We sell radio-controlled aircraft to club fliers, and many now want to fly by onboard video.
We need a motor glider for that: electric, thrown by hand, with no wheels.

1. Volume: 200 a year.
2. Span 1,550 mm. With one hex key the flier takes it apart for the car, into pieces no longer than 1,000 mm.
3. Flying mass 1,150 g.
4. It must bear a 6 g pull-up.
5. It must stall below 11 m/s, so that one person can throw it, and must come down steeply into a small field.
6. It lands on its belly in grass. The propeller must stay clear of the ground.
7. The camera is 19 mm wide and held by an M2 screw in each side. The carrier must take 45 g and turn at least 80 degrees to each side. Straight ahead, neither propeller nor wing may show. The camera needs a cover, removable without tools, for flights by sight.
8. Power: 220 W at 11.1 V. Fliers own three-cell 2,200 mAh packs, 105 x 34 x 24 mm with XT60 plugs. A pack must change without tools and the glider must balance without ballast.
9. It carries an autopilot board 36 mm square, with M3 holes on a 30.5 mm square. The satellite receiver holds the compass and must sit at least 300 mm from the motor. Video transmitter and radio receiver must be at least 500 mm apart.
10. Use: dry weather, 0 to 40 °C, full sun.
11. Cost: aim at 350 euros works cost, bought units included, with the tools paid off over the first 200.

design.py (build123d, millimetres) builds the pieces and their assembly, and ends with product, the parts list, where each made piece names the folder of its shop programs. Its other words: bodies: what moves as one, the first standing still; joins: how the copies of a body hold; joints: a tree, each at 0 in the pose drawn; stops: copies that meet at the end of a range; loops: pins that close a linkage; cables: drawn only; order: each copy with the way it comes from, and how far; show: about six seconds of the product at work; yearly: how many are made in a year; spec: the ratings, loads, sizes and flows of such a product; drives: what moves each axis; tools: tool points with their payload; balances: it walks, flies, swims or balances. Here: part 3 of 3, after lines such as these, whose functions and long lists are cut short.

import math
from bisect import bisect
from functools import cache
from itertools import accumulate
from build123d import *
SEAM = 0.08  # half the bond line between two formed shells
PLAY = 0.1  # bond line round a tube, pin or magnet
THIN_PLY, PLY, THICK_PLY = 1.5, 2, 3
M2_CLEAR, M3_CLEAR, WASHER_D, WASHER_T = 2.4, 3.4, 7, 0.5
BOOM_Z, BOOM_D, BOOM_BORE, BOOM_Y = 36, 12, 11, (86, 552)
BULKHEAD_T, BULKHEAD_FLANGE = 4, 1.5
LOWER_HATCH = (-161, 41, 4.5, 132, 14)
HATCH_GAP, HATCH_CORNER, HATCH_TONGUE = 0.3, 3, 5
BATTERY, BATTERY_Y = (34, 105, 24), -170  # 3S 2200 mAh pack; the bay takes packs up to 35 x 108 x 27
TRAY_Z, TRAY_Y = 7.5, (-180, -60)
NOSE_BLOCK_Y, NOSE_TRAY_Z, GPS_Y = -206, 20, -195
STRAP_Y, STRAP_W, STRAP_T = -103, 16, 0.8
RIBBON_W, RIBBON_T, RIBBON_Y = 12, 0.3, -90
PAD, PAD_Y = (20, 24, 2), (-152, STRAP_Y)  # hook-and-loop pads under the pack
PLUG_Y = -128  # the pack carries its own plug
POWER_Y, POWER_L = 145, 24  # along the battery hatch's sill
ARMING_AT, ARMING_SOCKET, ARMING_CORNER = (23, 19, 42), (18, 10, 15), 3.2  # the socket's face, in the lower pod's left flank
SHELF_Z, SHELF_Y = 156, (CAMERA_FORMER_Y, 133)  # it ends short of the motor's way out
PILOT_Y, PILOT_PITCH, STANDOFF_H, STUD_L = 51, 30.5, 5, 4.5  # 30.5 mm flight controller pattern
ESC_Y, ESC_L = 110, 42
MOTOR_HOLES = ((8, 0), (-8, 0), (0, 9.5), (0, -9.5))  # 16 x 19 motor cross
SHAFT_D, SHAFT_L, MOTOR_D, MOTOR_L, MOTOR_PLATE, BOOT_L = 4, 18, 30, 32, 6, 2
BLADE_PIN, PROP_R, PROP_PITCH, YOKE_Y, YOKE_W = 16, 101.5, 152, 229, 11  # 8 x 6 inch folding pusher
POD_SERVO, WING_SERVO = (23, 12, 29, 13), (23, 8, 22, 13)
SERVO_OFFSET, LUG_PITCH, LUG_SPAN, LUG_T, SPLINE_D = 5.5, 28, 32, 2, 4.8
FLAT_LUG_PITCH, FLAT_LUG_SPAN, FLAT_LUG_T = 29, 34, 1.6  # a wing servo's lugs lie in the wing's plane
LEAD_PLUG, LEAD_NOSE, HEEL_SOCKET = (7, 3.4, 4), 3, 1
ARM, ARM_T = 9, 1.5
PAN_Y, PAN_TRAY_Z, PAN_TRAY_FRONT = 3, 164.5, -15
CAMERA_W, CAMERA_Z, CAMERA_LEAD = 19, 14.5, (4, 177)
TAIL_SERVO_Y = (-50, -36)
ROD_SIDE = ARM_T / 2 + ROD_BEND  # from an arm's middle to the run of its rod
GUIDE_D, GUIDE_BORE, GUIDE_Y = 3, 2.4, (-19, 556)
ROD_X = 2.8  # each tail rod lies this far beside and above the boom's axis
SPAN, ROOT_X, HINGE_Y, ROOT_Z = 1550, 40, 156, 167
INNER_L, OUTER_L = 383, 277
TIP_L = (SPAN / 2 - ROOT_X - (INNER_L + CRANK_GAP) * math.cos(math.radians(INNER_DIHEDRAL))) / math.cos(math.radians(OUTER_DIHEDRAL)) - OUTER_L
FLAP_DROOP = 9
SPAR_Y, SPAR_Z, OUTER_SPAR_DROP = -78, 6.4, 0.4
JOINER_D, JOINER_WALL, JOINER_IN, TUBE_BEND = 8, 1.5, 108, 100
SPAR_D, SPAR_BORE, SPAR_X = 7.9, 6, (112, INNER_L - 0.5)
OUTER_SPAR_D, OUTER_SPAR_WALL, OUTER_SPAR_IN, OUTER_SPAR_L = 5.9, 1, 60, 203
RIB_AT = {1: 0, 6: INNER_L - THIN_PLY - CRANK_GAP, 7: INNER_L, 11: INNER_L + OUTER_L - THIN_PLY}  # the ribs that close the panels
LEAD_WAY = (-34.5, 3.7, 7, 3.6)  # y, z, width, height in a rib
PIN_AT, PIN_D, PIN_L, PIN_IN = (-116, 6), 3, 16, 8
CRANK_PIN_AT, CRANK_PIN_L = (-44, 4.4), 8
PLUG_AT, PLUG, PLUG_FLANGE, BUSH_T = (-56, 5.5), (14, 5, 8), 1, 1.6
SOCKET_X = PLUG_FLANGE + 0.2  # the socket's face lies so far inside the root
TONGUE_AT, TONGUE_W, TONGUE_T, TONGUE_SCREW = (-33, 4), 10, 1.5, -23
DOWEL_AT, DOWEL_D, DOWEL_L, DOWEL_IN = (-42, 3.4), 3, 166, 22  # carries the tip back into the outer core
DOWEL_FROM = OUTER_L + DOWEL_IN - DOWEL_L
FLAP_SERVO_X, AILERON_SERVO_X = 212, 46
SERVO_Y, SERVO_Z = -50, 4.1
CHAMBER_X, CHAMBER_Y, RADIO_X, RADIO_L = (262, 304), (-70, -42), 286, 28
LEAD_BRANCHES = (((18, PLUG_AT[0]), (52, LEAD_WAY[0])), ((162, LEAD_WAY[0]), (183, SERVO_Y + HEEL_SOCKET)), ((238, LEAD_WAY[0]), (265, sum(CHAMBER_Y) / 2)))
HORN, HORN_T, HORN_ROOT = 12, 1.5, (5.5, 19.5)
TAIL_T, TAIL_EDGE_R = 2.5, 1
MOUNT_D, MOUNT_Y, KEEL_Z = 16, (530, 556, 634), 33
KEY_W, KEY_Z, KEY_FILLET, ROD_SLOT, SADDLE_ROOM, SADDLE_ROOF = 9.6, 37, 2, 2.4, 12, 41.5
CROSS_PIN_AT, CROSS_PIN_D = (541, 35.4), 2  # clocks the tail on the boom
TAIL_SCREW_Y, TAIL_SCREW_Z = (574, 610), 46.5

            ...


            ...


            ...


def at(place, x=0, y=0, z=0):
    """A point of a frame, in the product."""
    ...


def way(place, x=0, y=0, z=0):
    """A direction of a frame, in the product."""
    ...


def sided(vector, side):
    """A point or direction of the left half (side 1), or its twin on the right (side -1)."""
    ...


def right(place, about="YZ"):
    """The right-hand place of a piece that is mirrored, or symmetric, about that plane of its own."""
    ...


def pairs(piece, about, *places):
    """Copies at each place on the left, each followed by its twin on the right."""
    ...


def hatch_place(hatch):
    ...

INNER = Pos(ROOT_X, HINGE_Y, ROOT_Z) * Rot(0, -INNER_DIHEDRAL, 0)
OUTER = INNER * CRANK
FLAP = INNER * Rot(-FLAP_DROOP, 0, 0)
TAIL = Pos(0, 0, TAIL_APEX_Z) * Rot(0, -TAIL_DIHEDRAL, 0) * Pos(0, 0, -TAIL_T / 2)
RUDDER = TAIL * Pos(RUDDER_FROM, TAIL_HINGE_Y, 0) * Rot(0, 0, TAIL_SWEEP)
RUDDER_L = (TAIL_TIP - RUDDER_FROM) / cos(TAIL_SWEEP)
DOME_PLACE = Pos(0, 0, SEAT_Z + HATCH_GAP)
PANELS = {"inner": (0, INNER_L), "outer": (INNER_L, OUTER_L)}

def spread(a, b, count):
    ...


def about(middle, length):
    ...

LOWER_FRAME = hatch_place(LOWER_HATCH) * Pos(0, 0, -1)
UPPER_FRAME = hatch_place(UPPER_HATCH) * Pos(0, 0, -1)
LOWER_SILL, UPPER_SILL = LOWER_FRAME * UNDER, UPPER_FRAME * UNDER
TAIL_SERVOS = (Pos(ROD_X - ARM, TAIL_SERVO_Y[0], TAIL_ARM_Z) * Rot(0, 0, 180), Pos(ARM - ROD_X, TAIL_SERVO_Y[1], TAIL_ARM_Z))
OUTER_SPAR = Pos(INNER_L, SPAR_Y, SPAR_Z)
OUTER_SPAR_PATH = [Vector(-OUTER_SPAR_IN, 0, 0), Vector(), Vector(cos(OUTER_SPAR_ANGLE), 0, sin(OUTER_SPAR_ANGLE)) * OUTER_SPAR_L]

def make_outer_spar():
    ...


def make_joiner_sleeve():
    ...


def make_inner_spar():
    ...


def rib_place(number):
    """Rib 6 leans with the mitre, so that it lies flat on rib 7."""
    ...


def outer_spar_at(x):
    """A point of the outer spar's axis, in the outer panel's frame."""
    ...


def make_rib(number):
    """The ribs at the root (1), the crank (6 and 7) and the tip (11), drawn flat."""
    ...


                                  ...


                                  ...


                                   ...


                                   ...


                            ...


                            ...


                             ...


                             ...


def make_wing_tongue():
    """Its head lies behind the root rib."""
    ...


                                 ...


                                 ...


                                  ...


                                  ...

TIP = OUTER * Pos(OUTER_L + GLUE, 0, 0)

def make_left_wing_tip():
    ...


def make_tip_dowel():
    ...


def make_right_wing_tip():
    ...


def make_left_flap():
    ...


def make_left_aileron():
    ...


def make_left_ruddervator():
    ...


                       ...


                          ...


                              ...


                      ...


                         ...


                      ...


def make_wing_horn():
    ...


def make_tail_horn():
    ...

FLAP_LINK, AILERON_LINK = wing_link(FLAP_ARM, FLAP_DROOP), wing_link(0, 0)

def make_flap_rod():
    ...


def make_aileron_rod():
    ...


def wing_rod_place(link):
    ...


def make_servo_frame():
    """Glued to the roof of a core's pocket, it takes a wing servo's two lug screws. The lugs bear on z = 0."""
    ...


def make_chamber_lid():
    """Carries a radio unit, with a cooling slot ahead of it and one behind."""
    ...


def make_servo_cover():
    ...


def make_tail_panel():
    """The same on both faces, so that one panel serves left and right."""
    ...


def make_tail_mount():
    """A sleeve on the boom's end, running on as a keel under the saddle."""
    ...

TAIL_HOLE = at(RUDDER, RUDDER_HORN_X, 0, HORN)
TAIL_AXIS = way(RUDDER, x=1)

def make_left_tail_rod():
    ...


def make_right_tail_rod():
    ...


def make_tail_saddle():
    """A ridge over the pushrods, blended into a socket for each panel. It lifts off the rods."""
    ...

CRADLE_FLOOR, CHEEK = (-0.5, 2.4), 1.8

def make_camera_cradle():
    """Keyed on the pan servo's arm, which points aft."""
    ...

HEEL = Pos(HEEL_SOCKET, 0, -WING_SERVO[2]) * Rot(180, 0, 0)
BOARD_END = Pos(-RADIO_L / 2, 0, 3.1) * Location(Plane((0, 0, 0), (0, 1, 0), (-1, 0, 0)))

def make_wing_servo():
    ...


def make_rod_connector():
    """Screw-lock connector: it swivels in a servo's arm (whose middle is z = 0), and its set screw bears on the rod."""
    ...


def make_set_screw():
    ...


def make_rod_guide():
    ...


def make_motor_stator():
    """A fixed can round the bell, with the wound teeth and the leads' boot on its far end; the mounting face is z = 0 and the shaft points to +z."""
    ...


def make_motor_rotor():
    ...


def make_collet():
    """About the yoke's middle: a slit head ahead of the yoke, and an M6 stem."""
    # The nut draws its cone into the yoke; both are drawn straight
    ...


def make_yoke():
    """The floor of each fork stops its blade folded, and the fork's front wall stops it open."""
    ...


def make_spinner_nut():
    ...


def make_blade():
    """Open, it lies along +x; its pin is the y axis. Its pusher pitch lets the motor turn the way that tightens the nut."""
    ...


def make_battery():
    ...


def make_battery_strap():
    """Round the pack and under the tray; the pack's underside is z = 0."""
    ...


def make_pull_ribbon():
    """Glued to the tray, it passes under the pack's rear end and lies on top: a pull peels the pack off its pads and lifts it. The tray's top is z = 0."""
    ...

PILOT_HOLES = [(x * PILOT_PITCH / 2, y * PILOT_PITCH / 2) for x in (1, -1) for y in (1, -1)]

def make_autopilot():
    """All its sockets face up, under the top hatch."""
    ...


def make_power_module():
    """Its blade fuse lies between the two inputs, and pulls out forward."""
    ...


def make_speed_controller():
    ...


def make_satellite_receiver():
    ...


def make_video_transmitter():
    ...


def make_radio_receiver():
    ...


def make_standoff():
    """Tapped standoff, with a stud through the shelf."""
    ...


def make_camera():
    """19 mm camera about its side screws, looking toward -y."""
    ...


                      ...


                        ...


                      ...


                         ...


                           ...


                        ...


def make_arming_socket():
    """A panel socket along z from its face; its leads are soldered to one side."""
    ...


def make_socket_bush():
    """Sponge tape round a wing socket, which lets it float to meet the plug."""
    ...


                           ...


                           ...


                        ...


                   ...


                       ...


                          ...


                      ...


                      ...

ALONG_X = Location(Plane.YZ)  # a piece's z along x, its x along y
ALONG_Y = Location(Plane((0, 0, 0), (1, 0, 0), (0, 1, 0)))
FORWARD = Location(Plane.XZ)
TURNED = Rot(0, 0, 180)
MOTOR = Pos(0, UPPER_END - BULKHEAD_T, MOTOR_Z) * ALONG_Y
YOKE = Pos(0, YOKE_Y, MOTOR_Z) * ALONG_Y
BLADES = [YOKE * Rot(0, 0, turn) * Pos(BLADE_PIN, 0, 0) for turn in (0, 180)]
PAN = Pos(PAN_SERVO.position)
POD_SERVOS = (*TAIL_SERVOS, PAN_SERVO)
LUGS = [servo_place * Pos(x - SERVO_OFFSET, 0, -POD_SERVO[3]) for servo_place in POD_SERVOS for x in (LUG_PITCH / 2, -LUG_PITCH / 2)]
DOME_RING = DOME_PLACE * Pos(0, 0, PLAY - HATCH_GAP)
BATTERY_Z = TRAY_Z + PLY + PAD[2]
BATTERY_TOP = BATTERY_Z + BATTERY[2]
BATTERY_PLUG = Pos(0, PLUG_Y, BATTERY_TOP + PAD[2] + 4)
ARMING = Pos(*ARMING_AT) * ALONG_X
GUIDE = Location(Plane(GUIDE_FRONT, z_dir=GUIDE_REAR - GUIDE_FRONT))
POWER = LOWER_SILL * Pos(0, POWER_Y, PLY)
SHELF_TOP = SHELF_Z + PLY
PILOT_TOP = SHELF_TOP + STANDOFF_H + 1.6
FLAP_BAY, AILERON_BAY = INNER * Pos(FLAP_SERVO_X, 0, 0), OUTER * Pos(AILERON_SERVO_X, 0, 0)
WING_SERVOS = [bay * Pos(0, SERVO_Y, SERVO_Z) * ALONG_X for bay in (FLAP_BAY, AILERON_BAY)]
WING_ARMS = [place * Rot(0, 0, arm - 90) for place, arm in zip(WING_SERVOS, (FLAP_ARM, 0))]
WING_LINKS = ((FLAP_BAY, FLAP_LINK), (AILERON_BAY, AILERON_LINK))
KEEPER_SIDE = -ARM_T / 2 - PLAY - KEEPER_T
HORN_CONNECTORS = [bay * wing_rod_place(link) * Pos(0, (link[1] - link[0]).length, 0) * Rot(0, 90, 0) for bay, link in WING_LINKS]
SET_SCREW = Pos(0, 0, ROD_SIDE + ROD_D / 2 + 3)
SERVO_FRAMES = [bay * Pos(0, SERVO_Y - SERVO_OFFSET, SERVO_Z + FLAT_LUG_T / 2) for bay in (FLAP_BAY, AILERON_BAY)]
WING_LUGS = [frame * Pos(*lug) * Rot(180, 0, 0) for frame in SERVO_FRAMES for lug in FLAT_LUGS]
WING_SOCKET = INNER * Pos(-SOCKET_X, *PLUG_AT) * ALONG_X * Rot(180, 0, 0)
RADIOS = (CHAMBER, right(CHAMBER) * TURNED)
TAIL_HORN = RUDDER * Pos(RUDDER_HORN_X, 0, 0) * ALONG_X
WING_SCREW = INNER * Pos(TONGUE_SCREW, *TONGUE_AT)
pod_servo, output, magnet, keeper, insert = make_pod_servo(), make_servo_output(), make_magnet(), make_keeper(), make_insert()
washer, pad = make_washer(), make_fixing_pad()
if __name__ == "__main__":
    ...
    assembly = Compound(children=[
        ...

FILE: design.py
        *pairs(make_rib(6), "XY", rib_place(6)),  # Rib 6
        *pairs(make_rib(7), "XY", rib_place(7)),  # Rib 7
        *pairs(make_rib(11), "XY", rib_place(11)),  # Rib 11
        INNER * make_left_inner_core(),  # Left inner core-1
        OUTER * make_left_outer_core(),  # Left outer core-1
        right(INNER) * make_right_inner_core(),  # Right inner core-1
        right(OUTER) * make_right_outer_core(),  # Right outer core-1
        INNER * make_left_inner_nose_strip(),  # Left inner nose strip-1
        OUTER * make_left_outer_nose_strip(),  # Left outer nose strip-1
        right(INNER) * make_right_inner_nose_strip(),  # Right inner nose strip-1
        right(OUTER) * make_right_outer_nose_strip(),  # Right outer nose strip-1
        *pairs(make_crank_pin(), "XZ", OUTER * Pos(-CRANK_PIN_L / 2, *CRANK_PIN_AT) * ALONG_X),  # Crank pin
        *pairs(make_joiner_sleeve(), "XZ", INNER * Pos(0, SPAR_Y, SPAR_Z) * ALONG_X),  # Joiner sleeve
        *pairs(make_inner_spar(), "XZ", INNER * Pos(SPAR_X[0], SPAR_Y, SPAR_Z) * ALONG_X),  # Inner spar
        *pairs(make_outer_spar(), "XZ", INNER * OUTER_SPAR),  # Outer spar
        INNER * make_left_inner_rear_spar(),  # Left inner rear spar-1
        OUTER * make_left_outer_rear_spar(),  # Left outer rear spar-1
        right(INNER) * make_right_inner_rear_spar(),  # Right inner rear spar-1
        right(OUTER) * make_right_outer_rear_spar(),  # Right outer rear spar-1
        TIP * make_left_wing_tip(),  # Left wing tip-1
        right(TIP) * make_right_wing_tip(),  # Right wing tip-1
        *pairs(make_tip_dowel(), "XZ", OUTER * Pos(DOWEL_FROM, *DOWEL_AT) * ALONG_X),  # Tip dowel
        *pairs(make_wing_tongue(), "XZ", INNER * Pos(0, *TONGUE_AT)),  # Wing tongue
        *pairs(make_incidence_pin(), "XZ", INNER * Pos(-PIN_IN, *PIN_AT) * ALONG_X),  # Incidence pin
        *pairs(make_wing_plug(), "XZ", INNER * Pos(0, *PLUG_AT) * ALONG_X),  # Wing plug
        *pairs(make_wing_socket(), "XZ", WING_SOCKET),  # Wing socket
        *pairs(make_socket_bush(), "XZ", WING_SOCKET),  # Socket bush
        *pairs(insert, "XZ", WING_SCREW),  # Insert
        *pairs(washer, "XZ", WING_SCREW * Pos(0, 0, TONGUE_T)),  # Spring washer
        *pairs(make_m3_screw(6), "XZ", WING_SCREW * Pos(0, 0, TONGUE_T + WASHER_T)),  # Wing screw
        FLAP * make_left_flap(),  # Left flap-1
        right(FLAP) * make_right_flap(),  # Right flap-1
        OUTER * make_left_aileron(),  # Left aileron-1
        right(OUTER) * make_right_aileron(),  # Right aileron-1
        *pairs(make_flap_tape(), "YZ", INNER * Pos(INNER_L / 2, 0, 0)),  # Flap tape
        *pairs(make_aileron_tape(), "YZ", OUTER * Pos((OUTER_L + TIP_L) / 2 - 3, 0, 0)),  # Aileron tape
        *pairs(make_wing_horn(), "XY", FLAP * Pos(FLAP_SERVO_X, 0, 0) * ALONG_X, AILERON_BAY * ALONG_X),  # Wing horn
        *pairs(make_servo_frame(), "XZ", *SERVO_FRAMES),  # Servo frame
        *pairs(make_lug_insert(), "XZ", *WING_LUGS),  # Lug insert
        *pairs(make_m2_screw(4), "XZ", *[lug * Pos(0, 0, FLAT_LUG_T) for lug in WING_LUGS]),  # Lug screw
        *pairs(make_lead_plug(), "XZ", *[place * HEEL for place in WING_SERVOS]),  # Lead plug
        *[place * BOARD_END * make_lead_plug() for place in RADIOS],  # Lead plug
        *pairs(make_servo_cover(), "YZ", FLAP_BAY * Pos(0, 0, -SEAM), AILERON_BAY * Pos(0, 0, -SEAM)),  # Servo cover
        *pairs(make_wing_servo(), "XZ", *WING_SERVOS),  # Wing servo
        *pairs(output, "XZ", *WING_ARMS),  # Wing servo output
        *pairs(make_flap_rod(), "XY", FLAP_BAY * wing_rod_place(FLAP_LINK)),  # Flap rod
        *pairs(make_aileron_rod(), "XY", AILERON_BAY * wing_rod_place(AILERON_LINK)),  # Aileron rod
        *pairs(keeper, "XZ", *[bay * Pos(hole) * Pos(KEEPER_SIDE, 0, 0) * ALONG_X for bay, link in WING_LINKS for hole in link]),  # Keeper
        *pairs(make_chamber_lid(), "XY", INNER * Pos(0, 0, -0.25)),  # Chamber lid
        RADIOS[0] * make_video_transmitter(),  # Video transmitter-1
        RADIOS[1] * make_radio_receiver(),  # Radio receiver-1

        Location() * make_tail_mount(),  # Tail mount-1
        Pos(-MOUNT_D / 2, *CROSS_PIN_AT) * ALONG_X * make_cross_pin(),  # Cross pin-1
        Location() * make_tail_saddle(),  # Tail saddle-1
        *[Pos(0, y, KEY_Z) * insert for y in TAIL_SCREW_Y],  # Insert
        *[Pos(0, y, TAIL_SCREW_Z) * washer for y in TAIL_SCREW_Y],  # Spring washer
        *[Pos(0, y, TAIL_SCREW_Z + WASHER_T) * make_m3_screw(16) for y in TAIL_SCREW_Y],  # Tail screw
        *pairs(make_tail_panel(), "XY", TAIL * Pos(0, 0, TAIL_T / 2)),  # Tail panel
        RUDDER * make_left_ruddervator(),  # Left ruddervator-1
        right(RUDDER) * make_right_ruddervator(),  # Right ruddervator-1
        *pairs(make_tail_tape(), "YZ", RUDDER * Pos(RUDDER_L / 2 + 4, 0, 0)),  # Tail tape
        *pairs(make_tail_horn(), "XY", TAIL_HORN),  # Tail horn
        Location() * make_left_tail_rod(),  # Left tail rod-1
        Location() * make_right_tail_rod(),  # Right tail rod-1
        *pairs(make_rod_guide(), "XZ", GUIDE),  # Rod guide
        *[place * Pos(-ARM, 0, 0) * make_rod_connector() for place in TAIL_SERVOS],  # Rod connector
        *pairs(make_rod_connector(), "XZ", *HORN_CONNECTORS),  # Rod connector
        *[place * Pos(-ARM, 0, 0) * SET_SCREW * make_set_screw() for place in TAIL_SERVOS],  # Set screw
        *pairs(make_set_screw(), "XZ", *[place * SET_SCREW for place in HORN_CONNECTORS]),  # Set screw
        *[place * Pos(-ARM, 0, KEEPER_SIDE) * keeper for place in TAIL_SERVOS],  # Keeper
        *pairs(keeper, "XZ", TAIL_HORN * Pos(0, HORN, ARM_T / 2 + PLAY)),  # Keeper
        *[place * pod_servo for place in POD_SERVOS],  # Pod servo
        *[place * TURNED * output for place in POD_SERVOS],  # Pod servo output
        *[lug * Pos(0, 0, LUG_T) * make_m2_screw(6) for lug in LUGS],  # Servo screw
        *pairs(make_m2_screw(4), "XZ", *[arm * Pos(0, 0, ARM_T / 2) for arm in WING_ARMS]),  # Arm screw
        *[place * Pos(0, 0, ARM_T / 2) * make_m2_screw(4) for place in TAIL_SERVOS],  # Arm screw

        PAN * make_camera_cradle(),  # Camera cradle-1
        PAN * Pos(0, 0, CRADLE_FLOOR[1]) * make_m2_screw(6),  # Cradle screw-1
        PAN * Pos(0, 0, CAMERA_Z) * make_camera(),  # Camera-1
        *pairs(make_m2_screw(5), "XZ", PAN * Pos(CAMERA_W / 2 + PLAY + CHEEK, 0, CAMERA_Z) * ALONG_X),  # Camera screw
        MOTOR * make_motor_stator(),  # Motor stator-1
        MOTOR * make_motor_rotor(),  # Motor rotor-1
        *[MOTOR * Pos(*hole, BULKHEAD_T) * washer for hole in MOTOR_HOLES],  # Motor washer
        *[MOTOR * Pos(*hole, BULKHEAD_T + WASHER_T) * make_m3_screw(10) for hole in MOTOR_HOLES],  # Motor screw
        YOKE * make_collet(),  # Collet-1
        YOKE * make_yoke(),  # Yoke-1
        YOKE * Pos(0, 0, 4) * make_spinner_nut(),  # Spinner nut-1
        *[place * Rot(0, -90, 0) * make_blade() for place in BLADES],  # Blade
        *[place * Pos(0, YOKE_W / 2, 0) * Rot(-90, 0, 0) * make_m2_screw(14) for place in BLADES],  # Blade screw
        *[place * Pos(0, -YOKE_W / 2, 0) * Rot(90, 0, 0) * make_m2_lock_nut() for place in BLADES],  # Blade nut
        Pos(0, BATTERY_Y, BATTERY_Z) * make_battery(),  # Battery-1
        Pos(0, STRAP_Y, BATTERY_Z) * make_battery_strap(),  # Battery strap-1
        *[Pos(0, y, TRAY_Z + PLY) * pad for y in PAD_Y],  # Fixing pad
        Pos(0, PLUG_Y + 3, BATTERY_TOP) * pad,  # Fixing pad-3
        Pos(0, RIBBON_Y, TRAY_Z + PLY) * make_pull_ribbon(),  # Pull ribbon-1
        BATTERY_PLUG * FORWARD * make_battery_plug(),  # Battery plug-1
        BATTERY_PLUG * ALONG_Y * make_battery_socket(),  # Battery socket-1
        ARMING * Rot(180, 0, 0) * make_arming_socket(),  # Arming socket-1
        ARMING * make_arming_plug(),  # Arming plug-1
        Pos(0, GPS_Y, NOSE_TRAY_Z + PLY) * make_satellite_receiver(),  # Satellite receiver-1
        *[Pos(x, PILOT_Y + y, SHELF_TOP) * make_standoff() for x, y in PILOT_HOLES],  # Standoff
        *[Pos(x, PILOT_Y + y, SHELF_Z - 2.4) * make_m3_nut() for x, y in PILOT_HOLES],  # Standoff nut
        Pos(0, PILOT_Y, SHELF_TOP + STANDOFF_H) * make_autopilot(),  # Autopilot-1
        *[Pos(x, PILOT_Y + y, PILOT_TOP) * make_m3_screw(5) for x, y in PILOT_HOLES],  # Board screw
        POWER * make_power_module(),  # Power module-1
        Pos(0, ESC_Y, SHELF_TOP) * make_speed_controller(),  # Speed controller-1
    ])


# ================================================================ product
def copies(name, *numbers):
    return [f"{name}-{n}" for n in numbers]


def xyz(*vector):
    return [round(v, 4) for v in Vector(*vector)]


def made(material, finish, *names, **more):
    return {name: {"folder": name.lower().replace(" ", "_"), "material": material, "finish": finish, **more} for name in names}


def bought(name, material, finish, grams, **more):
    return {"bought": name, "material": material, "finish": finish, "grams": grams, **more}


def thread(d, pitch, start, end, male=False):
    return {"male": male, "d": d, "pitch": pitch, "from": xyz(start), "to": xyz(end)}


def put(names, direction, travel):
    return {"put": [names] if isinstance(names, str) else list(names), "from": xyz(direction), "travel": travel}


def along_path(names, *moves):
    return {"put": [names] if isinstance(names, str) else list(names), "path": [xyz(move) for move in moves]}


def group(name, first, *steps):
    return {"group": name, "steps": [{"put": [first] if isinstance(first, str) else first}, *steps]}


def glued(one, *others):
    return [[one, other, "glue"] for other in others]


def hinge(name, on, moves, point, axis, span=None, **more):
    return {"name": name, "type": "hinge", "on": on, "moves": moves, "at": xyz(point), "axis": xyz(axis), **({"range": list(span)} if span else {}), **more}


SIDES = (("Left", 1, 1), ("Right", -1, 2))  # name, sign of x, number of the copy
HANDS = [side[0] for side in SIDES]
UP, DOWN, AFT, AHEAD, LEFT, RIGHT = Vector(0, 0, 1), Vector(0, 0, -1), Vector(0, 1, 0), Vector(0, -1, 0), Vector(1, 0, 0), Vector(-1, 0, 0)
THROWS = {"flap": (-3 - FLAP_DROOP, 45 - FLAP_DROOP), "aileron": (-20, 12), "ruddervator": (-20, 20)}
SERVO_STALL, SERVO_RATED, SERVO_SPEED = 0.18, 0.09, 500  # N m and degrees a second, at 5 V
POD_SERVO_NAME, WING_SERVO_NAME = "9 g servo 23 x 12 x 24, 5 V, 0.18 N m", "9 g wing servo 23 x 8 x 20 with flat lugs and detachable lead, 5 V, 0.18 N m"
MOTOR_NAME = "brushless outrunner motor in a fixed 30 mm can, leads opposite the shaft, 1100 rpm/V, 11.1 V 20 A 220 W"
ARM_THREAD = [thread(2, 0.4, (0, 0, ARM_T / 2), (0, 0, ARM_T / 2 - 6))]

pieces = {
    **made("ASA", "white plastic", *[f"{hand} fuselage half" for hand in HANDS], "Dome", "Chamber lid", "Belly strip"),
    **made("ASA", "black plastic", "Battery hatch", "Top hatch"),
    **made("ASA", "white plastic", *[f"{hand} {panel} {face} skin" for hand in HANDS for panel in PANELS for face in ("upper", "lower")], "Servo cover"),
    **made("plywood", "plywood", "Battery hatch frame", "Battery hatch sill", "Top hatch frame", "Top hatch sill", "Dome ring", "Camera seat", "Pan tray", "Servo tray",
           "Battery tray", "Shelf", "Front former", "Rear former", "Guide former", "Camera former", "Nose tray", "Keel", "Pylon frame", "Nut plate", *[f"Rib {n}" for n in RIB_AT]),
    **made("foam", "light grey foam", *[f"{hand} {panel} core" for hand in HANDS for panel in PANELS]),  # rigid polyurethane
    **made("plywood", "white paint", "Motor bulkhead"),
    **made("cedar", "cedar", *[f"{hand} {panel} {name}" for hand in HANDS for panel in PANELS for name in ("rear spar", "nose strip")]),
    **made("cedar", "white paint", *[f"{hand} wing tip" for hand in HANDS], "Tail panel"),
    **made("cedar", "black paint", *[f"{hand} {name}" for hand in HANDS for name in THROWS]),
    **made("ASA", "white plastic", *[f"{hand} wing root" for hand in HANDS], "Tail saddle"),
    **made("PC", "white plastic", "Tail mount"),
    **made("ASA", "black plastic", "Camera cradle", "Servo frame"),
    **made("aluminium 7075-T6", "aluminium", "Joiner", "Outer spar"),
    **made("aluminium 5052-H32", "aluminium", "Wing tongue"),
    **made("phenolic laminate", "black plastic", "Wing horn", "Tail horn"),
    **made("stainless steel 304", "stainless steel", "Flap rod", "Aileron rod"),
    **made("stainless steel 304", "stainless steel", *[f"{hand} tail rod" for hand in HANDS], flexible=True),
    "Boom": bought("roll-wrapped carbon tube 12 x 11, ordered cut, notched and cross-drilled", "carbon fibre", "black plastic", 13.5),
    "Joiner sleeve": bought("carbon tube 10 x 8", "carbon fibre", "black plastic", 7),
    "Inner spar": bought("telescoping carbon tube 7.9 x 6", "carbon fibre", "black plastic", 9),
    "Rod guide": bought("pushrod guide tube 3 x 2.4", "ABS", "white plastic", 1.5),
    "Tip dowel": bought("carbon rod 3", "carbon fibre", "black plastic", 1.8),
    "Rod connector": bought("screw-lock pushrod connector for 1.2 mm wire", "brass", "brass", 0.4, threads=[thread(2, 0.4, (0, 0, ARM_T / 2 + 5.45), (0, 0, ROD_SIDE))]),
    "Set screw": {"bought": "ISO4026 M2x3"},
    "Keeper": bought("barbed push-on keeper for 1.2 mm wire", "PA6", "white plastic", 0.02),
    **{f"{name} tape": bought("self-adhesive hinge tape 10 mm", "PET", "clear", 0.4, flexible=True) for name in ("Flap", "Aileron", "Tail")},
    "Pod servo": bought(POD_SERVO_NAME, "PA6", "#1f3fa8 plastic", 8.5),
    "Pod servo output": bought(POD_SERVO_NAME, "PA6", "white plastic", 0.5, threads=ARM_THREAD),
    "Wing servo": bought(WING_SERVO_NAME, "PA6", "#1f3fa8 plastic", 8.5),

    "Wing servo output": bought(WING_SERVO_NAME, "PA6", "white plastic", 0.5, threads=ARM_THREAD),
    "Motor stator": bought(MOTOR_NAME, "aluminium", "aluminium", 40, threads=[thread(3, 0.5, (*hole, 0), (*hole, -MOTOR_PLATE)) for hole in MOTOR_HOLES]),
    "Motor rotor": bought(MOTOR_NAME, "steel", "steel", 26),
    "Collet": bought("propeller collet clamp 4 mm, M6", "aluminium", "aluminium", 2.2, threads=[thread(6, 1, (0, 0, 13), (0, 0, 3), male=True)]),
    "Yoke": bought("folding propeller yoke 32 mm", "aluminium", "aluminium", 8),
    "Spinner nut": bought("spinner nut M6 with nylon locking insert", "aluminium", "aluminium", 3.4, threads=[thread(6, 1, (0, 0, 0), (0, 0, 10))]),
    "Blade": bought("folding pusher propeller blade 8 x 6", "PA6-GF30", "light grey plastic", 3),
    "Battery": bought("lithium polymer battery 3S 11.1 V 2200 mAh 25C with balance lead", "PVC", "#2a4fb0 plastic", 185),
    "Battery strap": bought("hook-and-loop battery strap 16 mm", "fabric", "black fabric", 2),
    "Fixing pad": bought("self-adhesive hook-and-loop pad 20 x 24", "fabric", "black fabric", 0.4),
    "Pull ribbon": bought("woven ribbon 12 mm", "fabric", "red fabric", 0.3),
    "Socket bush": bought("double-sided sponge tape 8 x 1.6", "foam", "black foam", 0.1),
    "Lead plug": bought("keyed lead plug, 4 pins, 2 A", "PA6", "white plastic", 0.1),
    "Battery plug": bought("XT60 plug 60 A", "PA6", "yellow plastic", 3),
    "Battery socket": bought("XT60 socket 60 A", "PA6", "yellow plastic", 4),
    "Arming plug": bought("XT60 arming plug 60 A, its two pins bridged", "PA6", "red plastic", 3.5),
    "Arming socket": bought("XT60 panel socket 60 A with right-angled solder tabs", "PA6", "yellow plastic", 4.5),
    "Wing plug": bought("keyed wing plug, 10 pins, 3 A", "PA6", "black plastic", 1.2),
    "Wing socket": bought("keyed wing socket, 10 pins, 3 A", "PA6", "black plastic", 1.2),
    "Autopilot": bought("autopilot board 36 x 36, 5 V, with gyros, accelerometer, barometer and 9 outputs", "FR4", "#1c6b3a plastic", 12),
    "Power module": bought("power module 11.1 V 40 A with 30 A blade fuse, current sensor, 5 V 5 A regulator, and video filter with 1 A resettable fuse", "FR4", "#1c6b3a plastic", 14),
    "Speed controller": bought("brushless speed controller 11.1 V 20 A with brake, low-voltage cut-off and bullet sockets", "FR4", "#c0281e plastic", 25),
    "Satellite receiver": bought("GPS receiver and compass module 5 V", "FR4", "#c9b28a plastic", 8),
    "Video transmitter": bought("video transmitter 5.8 GHz 11.1 V 0.15 A with thermal cut-back and chip antenna", "FR4", "steel", 8),
    "Radio receiver": bought("radio receiver 2.4 GHz 5 V with chip antenna", "FR4", "#1c6b3a plastic", 5),
    "Camera": bought("FPV camera 19 mm, 5 V 0.15 A, with brass M2 inserts", "ABS", "black plastic", 9,
                     threads=[thread(2, 0.4, (side * CAMERA_W / 2, 0, 0), (side * (CAMERA_W / 2 - 4), 0, 0)) for side in (1, -1)]),
    "Standoff": bought("male-female standoff M3 x 5", "aluminium", "aluminium", 0.3,
                       threads=[thread(3, 0.5, (0, 0, STANDOFF_H), (0, 0, 0.8)), thread(3, 0.5, (0, 0, 0), (0, 0, -STUD_L), male=True)]),
    "Magnet": {"bought": "MAGNET 5x2"}, "Insert": {"bought": "INSERT M3x4"}, "Lug insert": {"bought": "INSERT M2x3"}, "Lug screw": {"bought": "ISO7045 M2x4"},
    "Crank pin": {"bought": "ISO2338 3x8"}, "Dome peg": {"bought": "ISO2338 3x6"}, "Cross pin": {"bought": "ISO2338 2x16"},
    "Tail screw": {"bought": "ISO7380 M3x16", "finish": "stainless steel"},
    "Incidence pin": {"bought": "ISO2338 3x16"}, "Spring washer": {"bought": "DIN137 M3", "finish": "stainless steel"}, "Motor washer": {"bought": "ISO7089 M3"},
    "Blade screw": {"bought": "ISO7045 M2x14"}, "Blade nut": {"bought": "ISO10511 M2"}, "Servo nut": {"bought": "ISO4032 M2"}, "Standoff nut": {"bought": "ISO4032 M3"},
    "Wing screw": {"bought": "ISO7380 M3x6"}, "Motor screw": {"bought": "ISO7380 M3x10"}, "Board screw": {"bought": "ISO7380 M3x5"},
    "Servo screw": {"bought": "ISO7045 M2x6"}, "Cradle screw": {"bought": "ISO7045 M2x6"}, "Camera screw": {"bought": "ISO7045 M2x5"}, "Arm screw": {"bought": "ISO7045 M2x4"},
}

bodies = {
    "airframe": ["Left fuselage half-1"],
    "rotor": ["Motor rotor-1", "Collet-1", "Yoke-1", "Spinner nut-1", *copies("Blade screw", 1, 2), *copies("Blade nut", 1, 2)],
    "first blade": ["Blade-1"],
    "second blade": ["Blade-2"],
    "camera": ["Pod servo output-3", "Camera cradle-1", "Cradle screw-1", "Camera-1", *copies("Camera screw", 1, 2)],
    "dome": ["Dome-1", "Dome ring-1", *copies("Magnet", 13, 14, 15)],
}
joints = [
    hinge("propeller", "airframe", "rotor", MOTOR.position, AHEAD),
    *[hinge(f"{name} fold", "rotor", name, place.position, way(place, y=1), (0, 90), holds_by="load") for name, place in zip(("first blade", "second blade"), BLADES)],
    hinge("camera pan", "airframe", "camera", PAN.position, UP, (-90, 90)),
    {"name": "dome lift", "type": "slide", "on": "airframe", "moves": "dome", "at": xyz(DOME_PLACE.position), "axis": xyz(UP), "range": [0, 60], "loose": True},
]
stops = [{"joint": f"{name} fold", "at": angle, "between": [f"Blade-{n}", "Yoke-1"]} for n, name in enumerate(("first blade", "second blade"), 1) for angle in (0, 90)]
drives = [
    # The speed controller brakes the motor electrically, so that the air folds the blades.
    {"joint": "propeller", "by": ["Motor stator-1", "Motor rotor-1"], "rated": 0.15, "peak": 0.165, "speed": 60000, "brake": False},
    {"joint": "camera pan", "by": ["Pod servo-3", "Pod servo output-3"], "rated": SERVO_RATED, "peak": SERVO_STALL, "speed": SERVO_SPEED},
]
loops = []
SHELLS = [f"{hand} fuselage half-1" for hand in HANDS]
FITTINGS = ["Keel-1", "Pylon frame-1", "Belly strip-1", "Nose tray-1", "Battery tray-1", "Servo tray-1", "Battery hatch sill-1", "Pan tray-1", "Camera seat-1", "Shelf-1", "Top hatch sill-1",
            "Camera former-1", "Guide former-1", "Front former-1", "Rear former-1", "Motor bulkhead-1", "Boom-1"]
joins = [
    *glued(SHELLS[0], SHELLS[1], *FITTINGS), *glued(SHELLS[1], *FITTINGS),
    *glued("Keel-1", "Belly strip-1", "Nose tray-1", "Battery tray-1", "Servo tray-1", "Guide former-1", "Front former-1", "Rear former-1", "Boom-1"),
    *glued("Pylon frame-1", "Battery hatch sill-1", "Pan tray-1", "Camera seat-1", "Shelf-1", "Top hatch sill-1", "Front former-1", "Rear former-1", "Motor bulkhead-1", "Boom-1", "Joiner-1"),
    *glued("Camera former-1", "Shelf-1", "Pan tray-1", "Camera seat-1", "Top hatch sill-1"),
    *glued("Boom-1", "Front former-1", "Rear former-1", "Tail mount-1", *copies("Rod guide", 1, 2)), *glued("Guide former-1", "Battery hatch sill-1", *copies("Rod guide", 1, 2)),
    *glued("Tail mount-1", "Cross pin-1", *copies("Rod guide", 1, 2)),
    *glued("Battery hatch frame-1", "Battery hatch-1", *copies("Magnet", 1, 2)), *glued("Battery hatch sill-1", *copies("Magnet", 3, 4)),
    *glued("Top hatch frame-1", "Top hatch-1", *copies("Magnet", 5, 6, 7, 8)), *glued("Top hatch sill-1", *copies("Magnet", 9, 10, 11, 12)),
    *glued("Dome ring-1", "Dome-1", *copies("Magnet", 13, 14, 15)), *glued("Camera seat-1", *copies("Magnet", 16, 17, 18), *copies("Dome peg", 1, 2)),
    *[[f"Magnet-{a}", f"Magnet-{b}", "magnet"] for a, b in ((1, 3), (2, 4), (5, 9), (6, 10), (7, 11), (8, 12))],
    *glued("Servo tray-1", *copies("Nut plate", 1, 2)), *glued("Pan tray-1", "Nut plate-3"),
    *[join for n in (1, 2, 3) for join in glued(f"Nut plate-{n}", *copies("Servo nut", 2 * n - 1, 2 * n))],
    *glued("Tail saddle-1", *copies("Tail panel", 1, 2)), ["Collet-1", "Motor rotor-1", "clamp"],
    *[[name, "Tail mount-1", "press"] for name in copies("Insert", 3, 4)],
    *glued("Motor stator-1", *copies("Motor screw", 1, 2, 3, 4)),
    *[join for n in (1, 2, 3, 4) for join in glued(f"Standoff-{n}", f"Board screw-{n}", f"Standoff nut-{n}")],
    *glued("Shelf-1", "Speed controller-1"), *glued("Nose tray-1", "Satellite receiver-1"), *glued("Battery hatch sill-1", "Power module-1"),
    *glued("Battery tray-1", "Pull ribbon-1", *copies("Fixing pad", 1, 2)), *glued("Battery-1", *copies("Fixing pad", 1, 2, 3)),
    *glued("Fixing pad-3", "Battery plug-1"), ["Battery strap-1", "Battery-1", "tie"], ["Battery strap-1", "Battery tray-1", "tie"],
    ["Battery plug-1", "Battery socket-1", "press"],
    *glued("Arming socket-1", "Left fuselage half-1"), ["Arming plug-1", "Arming socket-1", "press"],
]


def arm_swing(link, turn):
    """How far a wing servo's arm turns when its surface goes down by turn."""
    arm, hole = link
    moved = Vector(0, hole.Y * cos(turn) + hole.Z * sin(turn), hole.Z * cos(turn) - hole.Y * sin(turn))
    centre = Vector(0, SERVO_Y, SERVO_Z)
    reach, rod = moved - centre, (hole - arm).length
    corner = math.acos((ARM ** 2 + reach.length ** 2 - rod ** 2) / (2 * ARM * reach.length))
    return math.degrees(math.atan2(arm.Z - centre.Z, arm.Y - centre.Y) - math.atan2(reach.Z, reach.Y) + corner)


def linkage(name, copy, hinge_at, axis, tape_copy, case, output, arm_at, arm_axis, swing_at, holes, parts, rod, ball=False):
    """A surface on its tape hinge, with the servo's arm and the rod that close the loop. swing_at gives the arm's angle for the surface's."""
    turns = spread(*THROWS[name.split()[1]], 25)
    swing = [round(swing_at(turn), 2) for turn in (turns[0], turns[-1])]
    ratios = [(swing_at(b) - swing_at(a)) / (b - a) for a, b in zip(turns, turns[1:])]
    bodies.update({name: [copy, parts["horn"]], f"{name} arm": [output, parts["screw"]], f"{name} rod": [rod, *parts["keepers"], *parts["connector"]]})
    joints.append(hinge(name, "airframe", name, hinge_at, axis, THROWS[name.split()[1]], flexes=tape_copy))
    joints.append(hinge(f"{name} servo", "airframe", f"{name} arm", arm_at, arm_axis, swing))
    joints.append({**hinge(f"{name} rod", f"{name} arm", f"{name} rod", holes[0], arm_axis, (-60, 60)), **({"type": "ball"} if ball else {})})
    loops.append({"between": [f"{name} rod", name], "at": xyz(holes[1]), "axis": xyz(axis), **({"type": "ball"} if ball else {})})
    # The servo turns the arm; its drive is listed at the surface, at the lever's worst ratio
    drives.append({"joint": name, "by": [case, output], "rated": round(SERVO_RATED * min(ratios), 3), "peak": round(SERVO_STALL * min(ratios), 3), "speed": int(SERVO_SPEED / max(ratios))})
    joins.extend([*glued(copy, parts["horn"], tape_copy), [parts["keepers"][0], parts["connector"][0], "press"], [parts["keepers"][1], rod, "press"]])


def wing_steps(hand, side, n):
    """Builds one wing aside, and adds its joins and linkages."""
    out, out2, up, up2 = (sided(way(panel, **{axis: 1}), side) for axis in "xz" for panel in (INNER, OUTER))
    rib = {k: f"Rib {k}-{n}" for k in RIB_AT}
    sleeve, spar, outer_spar, dowel, pin, tip = f"Joiner sleeve-{n}", f"Inner spar-{n}", f"Outer spar-{n}", f"Tip dowel-{n}", f"Crank pin-{n}", f"{hand} wing tip-1"
    inner_core, outer_core = (f"{hand} {panel} core-1" for panel in PANELS)
    tongue, fittings = f"Wing tongue-{n}", [f"Incidence pin-{n}", f"Wing plug-{n}"]
    radio, radio_plug = ("Video transmitter-1", "Radio receiver-1")[n - 1], f"Lead plug-{n + 4}"
    joins.extend([*glued(sleeve, spar, rib[1], inner_core), *glued(spar, outer_spar, rib[6], inner_core), *glued(outer_spar, rib[7], outer_core),
                  *glued(rib[1], tongue, *fittings), *glued(tip, rib[11]), *glued(dowel, tip, rib[11], outer_core),
                  # The crank: rib on rib with a pin through both, and skins and rear spars end to end
                  *glued(rib[6], rib[7], pin), *glued(rib[7], pin),
                  *[[f"{hand} inner {part}-1", f"{hand} outer {part}-1", "glue"] for part in ("upper skin", "lower skin", "rear spar")]])
    joins.extend([*glued(f"Chamber lid-{n}", radio, f"{hand} inner lower skin-1"), [radio_plug, radio, "press"]])
    spar_way = sided(way(INNER, *OUTER_SPAR_PATH[2].normalized()), side)
    steps = [put(spar, out, 70), put(rib[1], -out, 10), put(tongue, out, 35), put(fittings, -out, 20), put(inner_core, up, 30), put(rib[6], out, 10),
             put(outer_spar, out, OUTER_SPAR_IN + 10), put(rib[7], spar_way, OUTER_SPAR_L + 10), put(pin, out2, 20), put(outer_core, up2, 30), put(rib[11], out2, 10), put(dowel, out2, DOWEL_L)]
    closing, rigging = [], []
    for panel, ribs, normal, outward, name, bay, link, m in (("inner", (1, 6), up, out, "flap", FLAP_BAY, FLAP_LINK, n), ("outer", (7, 11), up2, out2, "aileron", AILERON_BAY, AILERON_LINK, n + 2)):
        upper, lower, rear, nose, foam = (f"{hand} {panel} {part}-1" for part in ("upper skin", "lower skin", "rear spar", "nose strip", "core"))
        frame, case, output, cover, tape_copy, rod = f"Servo frame-{m}", f"Wing servo-{m}", f"Wing servo output-{m}", f"Servo cover-{m}", f"{name.title()} tape-{n}", f"{name.title()} rod-{n}"
        first = n if name == "flap" else n + 4
        parts = {"horn": f"Wing horn-{m}", "screw": f"Arm screw-{m}", "keepers": copies("Keeper", first + 2, first), "connector": [f"Rod connector-{m + 2}", f"Set screw-{m + 2}"]}
        moving, inserts, ends = f"{hand} {name}-1", copies("Lug insert", first, first + 2), [rib[k] for k in ribs]
        joins.extend([*glued(upper, lower, rear, nose, foam, *ends), *glued(lower, rear, nose, foam, tape_copy, *ends), *glued(foam, rear, nose, frame, *ends)])
        joins.extend([*glued(lower, cover), *[[insert, frame, "press"] for insert in inserts], [f"Lead plug-{m}", case, "press"]])
        axis = way(bay, x=-1) if side > 0 else sided(way(bay, x=1), side)
        linkage(f"{hand.lower()} {name}", moving, sided(bay.position, side), axis, tape_copy, case, output, sided(at(bay, 0, SERVO_Y, SERVO_Z), side), axis,
                lambda turn: arm_swing(link, turn), [sided(at(bay, *hole), side) for hole in link], parts, rod)
        steps += [group(f"{hand} {name} frame", frame, put(inserts, -normal, 10)), put(f"@{hand} {name} frame", -normal, 30), put(nose, AHEAD, 30), put(rear, AFT, 30)]
        # The loom is laid in the cores' lead way before the skins go on, with a plug and spare length in each bay
        closing += [put(upper, normal, 30), put(lower, -normal, 30)]
        rigging += [group(f"{hand} {name}", moving, put(parts["horn"], -sided(way(FLAP if name == "flap" else OUTER, z=1), side), 15)), put(f"@{hand} {name}", AFT, 40), put(tape_copy, AHEAD * 0.3 - normal, 30),
                    group(f"{hand} {name} servo", [case, output], put(parts["screw"], outward, 10), put(f"Lead plug-{m}", -outward, 10)), put(f"@{hand} {name} servo", -normal, 30),
                    put(copies("Lug screw", first, first + 2), -normal, 20),
                    group(f"{hand} {name} rod", rod, put(parts["connector"][0], sided(way(bay, *(link[1] - link[0]).normalized()), side), 15), put(parts["connector"][1], outward, 10)),
                    put(f"@{hand} {name} rod", outward, 20), put(parts["keepers"], -outward, 10), put(cover, -normal, 30)]
    radio_steps = [group(f"{hand} radio", f"Chamber lid-{n}", put(radio, up, 20), put(radio_plug, -out, 10)), put(f"@{hand} radio", -up, 30)]
    return [group(f"{hand} wing", sleeve, *steps, *closing, put(tip, out2, DOWEL_IN + 5), *rigging, *radio_steps), put(f"@{hand} wing", out, JOINER_IN + 10),
            put(f"Spring washer-{n}", up, 50), put(f"Wing screw-{n}", up, 50)]


def root_steps(hand, side, n):
    """A shell and its wing root slide on along the joiner's leg."""
    root, out = f"{hand} wing root-1", sided(way(INNER, x=1), side)
    joins.extend([*glued(root, f"{hand} fuselage half-1", "Joiner-1"), *glued(f"Socket bush-{n}", root, f"Wing socket-{n}")])
    joins.append([f"Insert-{n}", root, "press"])  # knurled and melted in
    socket = group(f"{hand} socket", f"Wing socket-{n}", put(f"Socket bush-{n}", out, 15))
    return [along_path(f"{hand} fuselage half-1", LEFT * 2 * side, out * (JOINER_IN + 50)),
            group(f"{hand} root", root, put(f"Insert-{n}", sided(way(INNER, z=1), side), 10), socket, put(f"@{hand} socket", out, 15)), put(f"@{hand} root", out, JOINER_IN + 40)]


def rudder_steps(hand, side, n):
    moving, tape_copy, rod, centre = f"{hand} ruddervator-1", f"Tail tape-{n}", f"{hand} tail rod-1", TAIL_SERVOS[n - 1]
    parts = {"horn": f"Tail horn-{n}", "screw": f"Arm screw-{n + 4}", "keepers": copies("Keeper", n + 8, n + 10), "connector": [f"Rod connector-{n}", f"Set screw-{n}"]}
    out, up = sided(TAIL_AXIS, side), sided(way(TAIL, z=1), side)
    joins.extend(glued(tape_copy, f"Tail panel-{n}"))
    linkage(f"{hand.lower()} ruddervator", moving, sided(RUDDER.position, side), out * -side, tape_copy, f"Pod servo-{n}", f"Pod servo output-{n}", centre.position, UP * side,
            lambda turn: math.degrees(math.asin(HORN * sin(turn) / ARM)), [at(centre, -ARM), sided(TAIL_HOLE, side)], parts, rod, ball=True)
    return [group(f"{hand} ruddervator", moving, put(parts["horn"], up, 15)), put(f"@{hand} ruddervator", out, 30), put(tape_copy, -up, 20), put(parts["keepers"][1], out, 10)]


def tray_steps(name, tray, *numbers):
    return group(name, tray, put(copies("Nut plate", *numbers), DOWN, 10), put(copies("Servo nut", *[2 * n - k for n in numbers for k in (1, 0)]), DOWN, 10))


def tail_servo_steps(hand, side, n):
    """A tail servo goes in through the battery hatch, with its connector on."""
    return [group(f"{hand} tail servo", [f"Pod servo-{n}", f"Pod servo output-{n}"], put(f"Arm screw-{n + 4}", UP, 10), put(f"Rod connector-{n}", UP, 10), put(f"Set screw-{n}", UP, 10),
                  along_path(f"Keeper-{n + 8}", DOWN * 1.5, LEFT * 20 * side)),
            along_path(f"@{hand} tail servo", UP * 17, LEFT * 1.5 * side, AHEAD * (TAIL_SERVO_Y[n - 1] + 56), UP * 50)]


def with_magnets(name, plate, place, *numbers):
    return group(name, plate, put(copies("Magnet", *numbers), way(place, z=1), 10))


def lid_steps(name, shell, plate, place, *numbers):
    return group(name, plate, put(copies("Magnet", *numbers), way(place, z=-1), 10), put(shell, way(place, z=1), 40))


LOWER_PLACE = hatch_place(LOWER_HATCH)
order = [
    # The plywood frame is slotted together first, and the shells close on it. All that is bought then goes in, and comes out again, through the hatches; only the arming socket is glued in from outside.
    {"put": ["Keel-1"]}, put("Belly strip-1", DOWN, 30), put("Nose tray-1", AFT, 40), put("Battery tray-1", UP, 50),
    tray_steps("servo tray", "Servo tray-1", 1, 2), put("@servo tray", UP, 30), put("Guide former-1", UP, 40), put("Front former-1", UP, 30),
    group("boom", "Boom-1", put("Rear former-1", AHEAD, 90), *[put(f"Rod guide-{n}", sided(way(GUIDE, z=-1), side), GUIDE_Y[1] - BOOM_Y[0] + 10) for _, side, n in SIDES]),
    put("@boom", AFT, 200),
    group("pylon frame", "Pylon frame-1", with_magnets("lower sill", "Battery hatch sill-1", LOWER_FRAME, 3, 4), put("@lower sill", way(LOWER_FRAME, y=-1), 40)), put("@pylon frame", UP, 120),
    group("shelf", "Shelf-1", put(copies("Standoff", 1, 2, 3, 4), UP, 10), put(copies("Standoff nut", 1, 2, 3, 4), DOWN, 10)), put("@shelf", UP, 40),
    along_path("Joiner-1", sided(way(INNER, x=1), -1) * -160),
    group("camera bay", "Camera former-1", tray_steps("pan tray", "Pan tray-1", 3), put("@pan tray", AHEAD, 10),
          group("seat", "Camera seat-1", put([*copies("Magnet", 16, 17, 18), *copies("Dome peg", 1, 2)], UP, 10)), put("@seat", AHEAD, 10)), put("@camera bay", UP, 40),
    with_magnets("upper sill", "Top hatch sill-1", UPPER_FRAME, 9, 10, 11, 12), put("@upper sill", UP, 40), put("Motor bulkhead-1", AFT, 20),
    *[step for side in SIDES for step in root_steps(*side)],
    group("tail mount", "Tail mount-1", put(copies("Insert", 3, 4), UP, 10)), put("@tail mount", AFT, 110), put("Cross pin-1", LEFT, 20),
    *[step for side in SIDES[::-1] for step in tail_servo_steps(*side)], put(["Pod servo-3", "Pod servo output-3"], UP, 70), put(copies("Servo screw", 1, 2, 3, 4, 5, 6), UP, 60),
    # Each rod goes straight in from aft, through its guide into the connector; the saddle comes down over both
    *[put(f"{hand} tail rod-1", AFT, 700) for hand in HANDS],
    group("tail", "Tail saddle-1", *[put(f"Tail panel-{n}", sided(way(TAIL, x=1), side), 20) for _, side, n in SIDES]), along_path("@tail", UP * 9.5, AHEAD * 1.5, UP * 30),
    put(copies("Spring washer", 3, 4), UP, 10), put(copies("Tail screw", 1, 2), UP, 30),
    *[step for side in SIDES for step in rudder_steps(*side)],
    put("Autopilot-1", UP, 70), put(copies("Board screw", 1, 2, 3, 4), UP, 60), along_path("Speed controller-1", UP * 10, AHEAD * 2.6, UP * 60),
    along_path(["Motor stator-1", "Motor rotor-1"], AHEAD * 37, UP * 60), put(copies("Motor washer", 1, 2, 3, 4), AFT, 20), put(copies("Motor screw", 1, 2, 3, 4), AFT, 25),
    *[step for side in SIDES for step in wing_steps(*side)],
    put("Camera cradle-1", UP, 40), put("Cradle screw-1", UP, 40), put("Camera-1", UP, 40), put("Camera screw-1", LEFT, 15), put("Camera screw-2", RIGHT, 15),
    along_path("Power module-1", way(LOWER_SILL, y=-POWER_L - 4), UP * 40), put("Arming socket-1", LEFT, 30),
    along_path("Satellite receiver-1", AFT * 50, UP * 60), along_path("Fixing pad-1", AFT * 10, UP * 60), put("Fixing pad-2", UP, 60),
    {**along_path("Battery-1", Vector(0, cos(16), sin(16)) * 16, UP * 60), "turn": {"at": [0, BATTERY_Y, BATTERY_TOP], "axis": xyz(LEFT), "angle": 16}},
    {"put": ["Pull ribbon-1"], "in_place": "wound"}, {"put": ["Battery strap-1"], "in_place": "wound"}, put("Fixing pad-3", UP, 40),
    put("Battery plug-1", UP, 40), along_path("Battery socket-1", AFT * 7, UP * 40),
    lid_steps("battery hatch", "Battery hatch-1", "Battery hatch frame-1", LOWER_FRAME, 1, 2),
    {**along_path("@battery hatch", way(LOWER_PLACE, y=HATCH_TONGUE + 3, z=1.5), UP * 40), "turn": {"at": xyz(at(LOWER_PLACE, 0, 0, 10)), "axis": xyz(LEFT), "angle": 12}},
    lid_steps("top hatch", "Top hatch-1", "Top hatch frame-1", UPPER_FRAME, 5, 6, 7, 8), put("@top hatch", UP, 40),
    lid_steps("dome", "Dome-1", "Dome ring-1", DOME_RING, 13, 14, 15), put("@dome", UP, 50),
    group("propeller", "Yoke-1", put(copies("Blade", 1, 2), AFT, 20),
          *[put(f"Blade {part}-{n}", way(place, y=end), 20) for n, place in enumerate(BLADES, 1) for part, end in (("screw", 1), ("nut", -1))]),
    put("Collet-1", AFT, 20), put("@propeller", AFT, 30), put("Spinner nut-1", AFT, 100),
    put("Arming plug-1", LEFT, 20),  # last of all, before the throw
]


def lead(d, finish, *corners, start="airframe"):
    """A lead from the body start along corner points of the airframe; each corner is rounded to 3.3 diameters or more."""
    points = [Vector(corner) for corner in corners]
    ways = [(b - a).normalized() for a, b in zip(points, points[1:])]
    through = [(start, points[0], ways[0])]
    for point, before, after in zip(points[1:], ways, ways[1:]):
        tangent = max(3.3 * d * tan(before.get_angle(after) / 2), 2.5)
        through += [("airframe", point - before * tangent, before), ("airframe", point + after * tangent, after)]
    through.append(("airframe", points[-1], ways[-1]))
    return {"d": d, "finish": finish, "through": [[body, xyz(point), xyz(heading)] for body, point, heading in through]}


# Leads. Flat leads are given by their thickness, and their small keyed plugs are drawn as part of each socket
MAIN_D, SERVO_D, SIGNAL_D, LOOM_D = 2.6, 1.2, 1.5, 2.6
RED, BLACK, BROWN, GREY = "red rubber", "black rubber", "brown plastic", "grey plastic"
PLUG_Z, ESC_Z = BATTERY_PLUG.position.Z, SHELF_TOP + 2
CAMERA_TOP = at(PAN, z=CAMERA_Z + CAMERA_W / 2)
HEADER_Y, HEADER_Z, FRONT_SOCKET_Y, SOCKET_Z = PILOT_Y + 14, PILOT_TOP + 6, PILOT_Y - 15, PILOT_TOP + 3
ESC_ENDS = about(ESC_Y, ESC_L)


def terminal(x, end, beyond=0):
    """A point ahead of the power module (end -1) or behind it (end 1), level with its terminals."""
    return at(POWER, x, end * (POWER_L / 2 + beyond), 3.6)


def arming_tab(end, above=0):
    """A point over the arming socket's front tab (end -1) or rear tab (end 1)."""
    return Vector(9.5, ARMING_AT[1] + end * 3.6, ARMING_AT[2] + ARMING_SOCKET[1] / 2 + above)


def power_leads(side, finish):
    """One pole: from the pack to its plug; a free pigtail from the socket to the power module; and up the pylon to the speed controller, the positive one through the arming socket."""
    x = side * 3.6
    climb = (x, 55, 85), (x, 76, ESC_Z), (x, ESC_ENDS[0], ESC_Z)
    if side > 0:
        onward = [lead(MAIN_D, finish, terminal(9.5, 1), terminal(9.5, 1, 20), arming_tab(-1)), lead(MAIN_D, finish, arming_tab(1), arming_tab(1, 8), *climb)]
    else:
        onward = [lead(MAIN_D, finish, terminal(-9.5, 1), terminal(-9.5, 1, 10), (x, 36, 66), *climb)]
    return [lead(MAIN_D, finish, (x, PLUG_Y - 23, BATTERY_TOP), (x, PLUG_Y - 15, PLUG_Z), (x, PLUG_Y - 9, PLUG_Z)),
            lead(MAIN_D, finish, (x, PLUG_Y + 15, PLUG_Z), (x, STRAP_Y, PLUG_Z), (side * 9.5, -75, 53), terminal(side * 9.5, -1, 12), terminal(side * 9.5, -1)),
            *onward]


def to_header(x):
    """Up behind the joiner, over it, and down into the autopilot's upright header."""
    return (x, 84, 190), (x, HEADER_Y, 190), (x, HEADER_Y, HEADER_Z)


def up_the_pylon(x):
    return (x, 76, 78), (x, 84, 140), *to_header(x)


def tail_servo_lead(side, y):
    end = side * (POD_SERVO[0] / 2 + SERVO_OFFSET + ROD_X - ARM)
    return lead(SERVO_D, BROWN, (end, y, 16), (side * 15.5, y, 16), (side * 15.5, -28, 16), (side * 7.8, -19, 17.5), (side * 7.8, -10, 17.5), (side * 7.8, 45, 40), *up_the_pylon(side * 7.8))


def wing_leads(side):
    """The loom from the autopilot to a root's socket, and the three leads from the wing's plug through the cores to the plugs in the bays."""
    way_y, way_z = LEAD_WAY[:2]
    def inner(x, y, z=way_z): return sided(at(INNER, x, y, z), side)
    def outer(x, y, z=SERVO_Z): return sided(at(OUTER, x, y, z), side)
    def from_plug(k): return inner(PLUG[2], PLUG_AT[0] + 2 * k, PLUG_AT[1]), *[inner(x, y + 2 * k, z) for (x, y), z in zip(LEAD_BRANCHES[0], (PLUG_AT[1], way_z))]
    heel, entry, radio = WING_SERVO[2] + LEAD_PLUG[2], SERVO_Y + HEEL_SOCKET, RADIO_X - RADIO_L / 2 - LEAD_PLUG[2]
    x, y = side * 15, sum(CHAMBER_Y) / 2
    return [lead(LOOM_D, GREY, inner(-SOCKET_X - PLUG[2], *PLUG_AT), inner(-25, *PLUG_AT), (x, 84, 179), (x, PILOT_Y + 2, 179), (x, PILOT_Y + 2, SOCKET_Z)),
            lead(SERVO_D, BROWN, *from_plug(-1), inner(LEAD_BRANCHES[1][0][0] + 2, way_y - 2), inner(FLAP_SERVO_X - heel - 4, entry, SERVO_Z), inner(FLAP_SERVO_X - heel, entry, SERVO_Z)),
            lead(SIGNAL_D, GREY, *from_plug(0), inner(*LEAD_BRANCHES[2][0]), inner(radio - 4, y, 3.1), inner(radio, y, 3.1)),
            lead(SERVO_D, BROWN, *from_plug(1), inner(INNER_L + 5, way_y + 2), outer(AILERON_SERVO_X - heel - 4, entry), outer(AILERON_SERVO_X - heel, entry))]


# Rails
#   11.1 V, 21 A at most: 3S pack (55 A) > XT60 plug, the disconnect > power module (40 A, 30 A fuse) > two 16 AWG wires in the pylon, the positive one through the arming plug (60 A) > speed controller (20 A).
#   5 V, 5 A: the power module's regulator > flat eight-core lead in the pylon > autopilot > seven servos (0.6 A each, stalled), receivers and camera (0.3 A together).
#   11.1 V filtered, 0.15 A: power module, behind its own 1 A resettable fuse > the same lead > autopilot > left wing loom and its 3 A plug > video transmitter.
#   The speed controller's low-voltage cut-off protects the cells, which are charged outside, on their balance lead. There is no stop button: the radio cuts the motor, and the arming plug isolates it on the ground.
# Drivers and inputs
#   Motor (18 A): speed controller, three 16 AWG phase leads to the front of the motor's fixed can; throttle, brake and failsafe cut come by a signal lead from the autopilot.
#   Tail servos and pan servo: autopilot outputs, a three-core lead each. Flap and aileron servos: the same, by the wing looms, their keyed root plugs and a plug at each servo.
#   Satellite receiver and compass, radio receiver (right wing loom) and camera: autopilot inputs. Battery current and voltage: the eight-core lead.
cables = [
    *power_leads(1, RED), *power_leads(-1, BLACK),
    *[lead(MAIN_D, finish, (x, ESC_ENDS[1], ESC_Z), (x, ESC_ENDS[1] + 12, ESC_Z), at(MOTOR, to, 7, -MOTOR_L - 14), at(MOTOR, to, 7, -MOTOR_L - BOOT_L))
      for x, to, finish in ((-3.2, -3.2, RED), (3.2, 0, "yellow rubber"), (6.4, 3.2, BLACK))],
    lead(SIGNAL_D, GREY, terminal(-4, 1), terminal(-4, 1, 10), (-6.1, 36, 58), *up_the_pylon(-6.1)),
    lead(SERVO_D, BROWN, (9.6, ESC_ENDS[0], ESC_Z), (9.6, 84, ESC_Z), *to_header(9.6)),
    tail_servo_lead(1, TAIL_SERVO_Y[0]), tail_servo_lead(-1, TAIL_SERVO_Y[1]),
    lead(SIGNAL_D, GREY, (5, GPS_Y + 2, NOSE_TRAY_Z + PLY), (5, GPS_Y + 2, 14), (3, -184, 6.4), (3, -160, 4.6), (3, -90, 4), (3, -28, 5.6), (6.1, -21, 17.5), (6.1, -10, 17.5), (6.1, 45, 40),
         *up_the_pylon(6.1)),
    lead(SERVO_D, BROWN, (-4, PAN_Y + POD_SERVO[0] / 2 + SERVO_OFFSET, 153), (-4, 31.9, 153), (-4, 31.9, 178), (-4, FRONT_SOCKET_Y + 4.2, 178), (-4, FRONT_SOCKET_Y + 1, SOCKET_Z)),
    *wing_leads(1), *wing_leads(-1),
    # The camera's lead is tied to the camera's top on the pan axis, so that panning only twists its loop; it is drawn from there
    lead(SERVO_D, GREY, CAMERA_TOP, CAMERA_TOP + UP * 4.5, CAMERA_TOP + Vector(0, 15, 4.5), (0, PAN_Y + 15, CAMERA_LEAD[1]), (CAMERA_LEAD[0], FRONT_SOCKET_Y, CAMERA_LEAD[1]), (CAMERA_LEAD[0], FRONT_SOCKET_Y, SOCKET_Z),
         start="camera"),
]

product = {
    "name": "FPV pylon glider 1550",
    "yearly": 200,
    "pieces": pieces, "bodies": bodies, "joins": joins, "joints": joints, "stops": stops, "loops": loops, "drives": drives, "cables": cables, "order": order,
    "tools": [{"on": "Camera cradle-1", "at": xyz(at(PAN, z=CAMERA_Z)), "payload_kg": 0.045}],
    "balances": True,
    "show": [
        {"move": {"dome lift": 60}, "seconds": 0.6},
        {"move": {"camera pan": 80, "left flap": -FLAP_DROOP, "right flap": -FLAP_DROOP, "first blade fold": 90, "second blade fold": 90}, "seconds": 0.7},
        {"move": {"propeller": -1080, "camera pan": -80, "left aileron": -20, "right aileron": 12, "left ruddervator": 20, "right ruddervator": -20}, "seconds": 1.2, "steady": True},
        {"move": {"propeller": -2160, "camera pan": 0, "left aileron": 12, "right aileron": -20, "left ruddervator": -20, "right ruddervator": 20}, "seconds": 1.2, "steady": True},
        {"move": {"first blade fold": 0, "second blade fold": 0, "left flap": 36, "right flap": 36, "left aileron": -20, "right ruddervator": -20}, "seconds": 1.2},
        {"move": {"dome lift": 0, **{f"{hand.lower()} {name}": 0 for hand in HANDS for name in THROWS}}, "seconds": 1},
    ],
    "spec": {"grams": 1150, "size": [SPAN, 900, None], "volts": 11.1, "watts": 220,
             "loads": [{"on": on, "newtons": newtons, "way": xyz(UP), "at": xyz(sided(point, side))} for _, side, n in SIDES
                       for on, newtons, point in (("Joiner-1", 34, at(INNER, 290, SPAR_Y, SPAR_Z)), (f"Inner spar-{n}", 21.5, at(INNER, 190, SPAR_Y, SPAR_Z)),
                                                  (f"Outer spar-{n}", 12.5, at(OUTER, *outer_spar_at(150))))]},
}
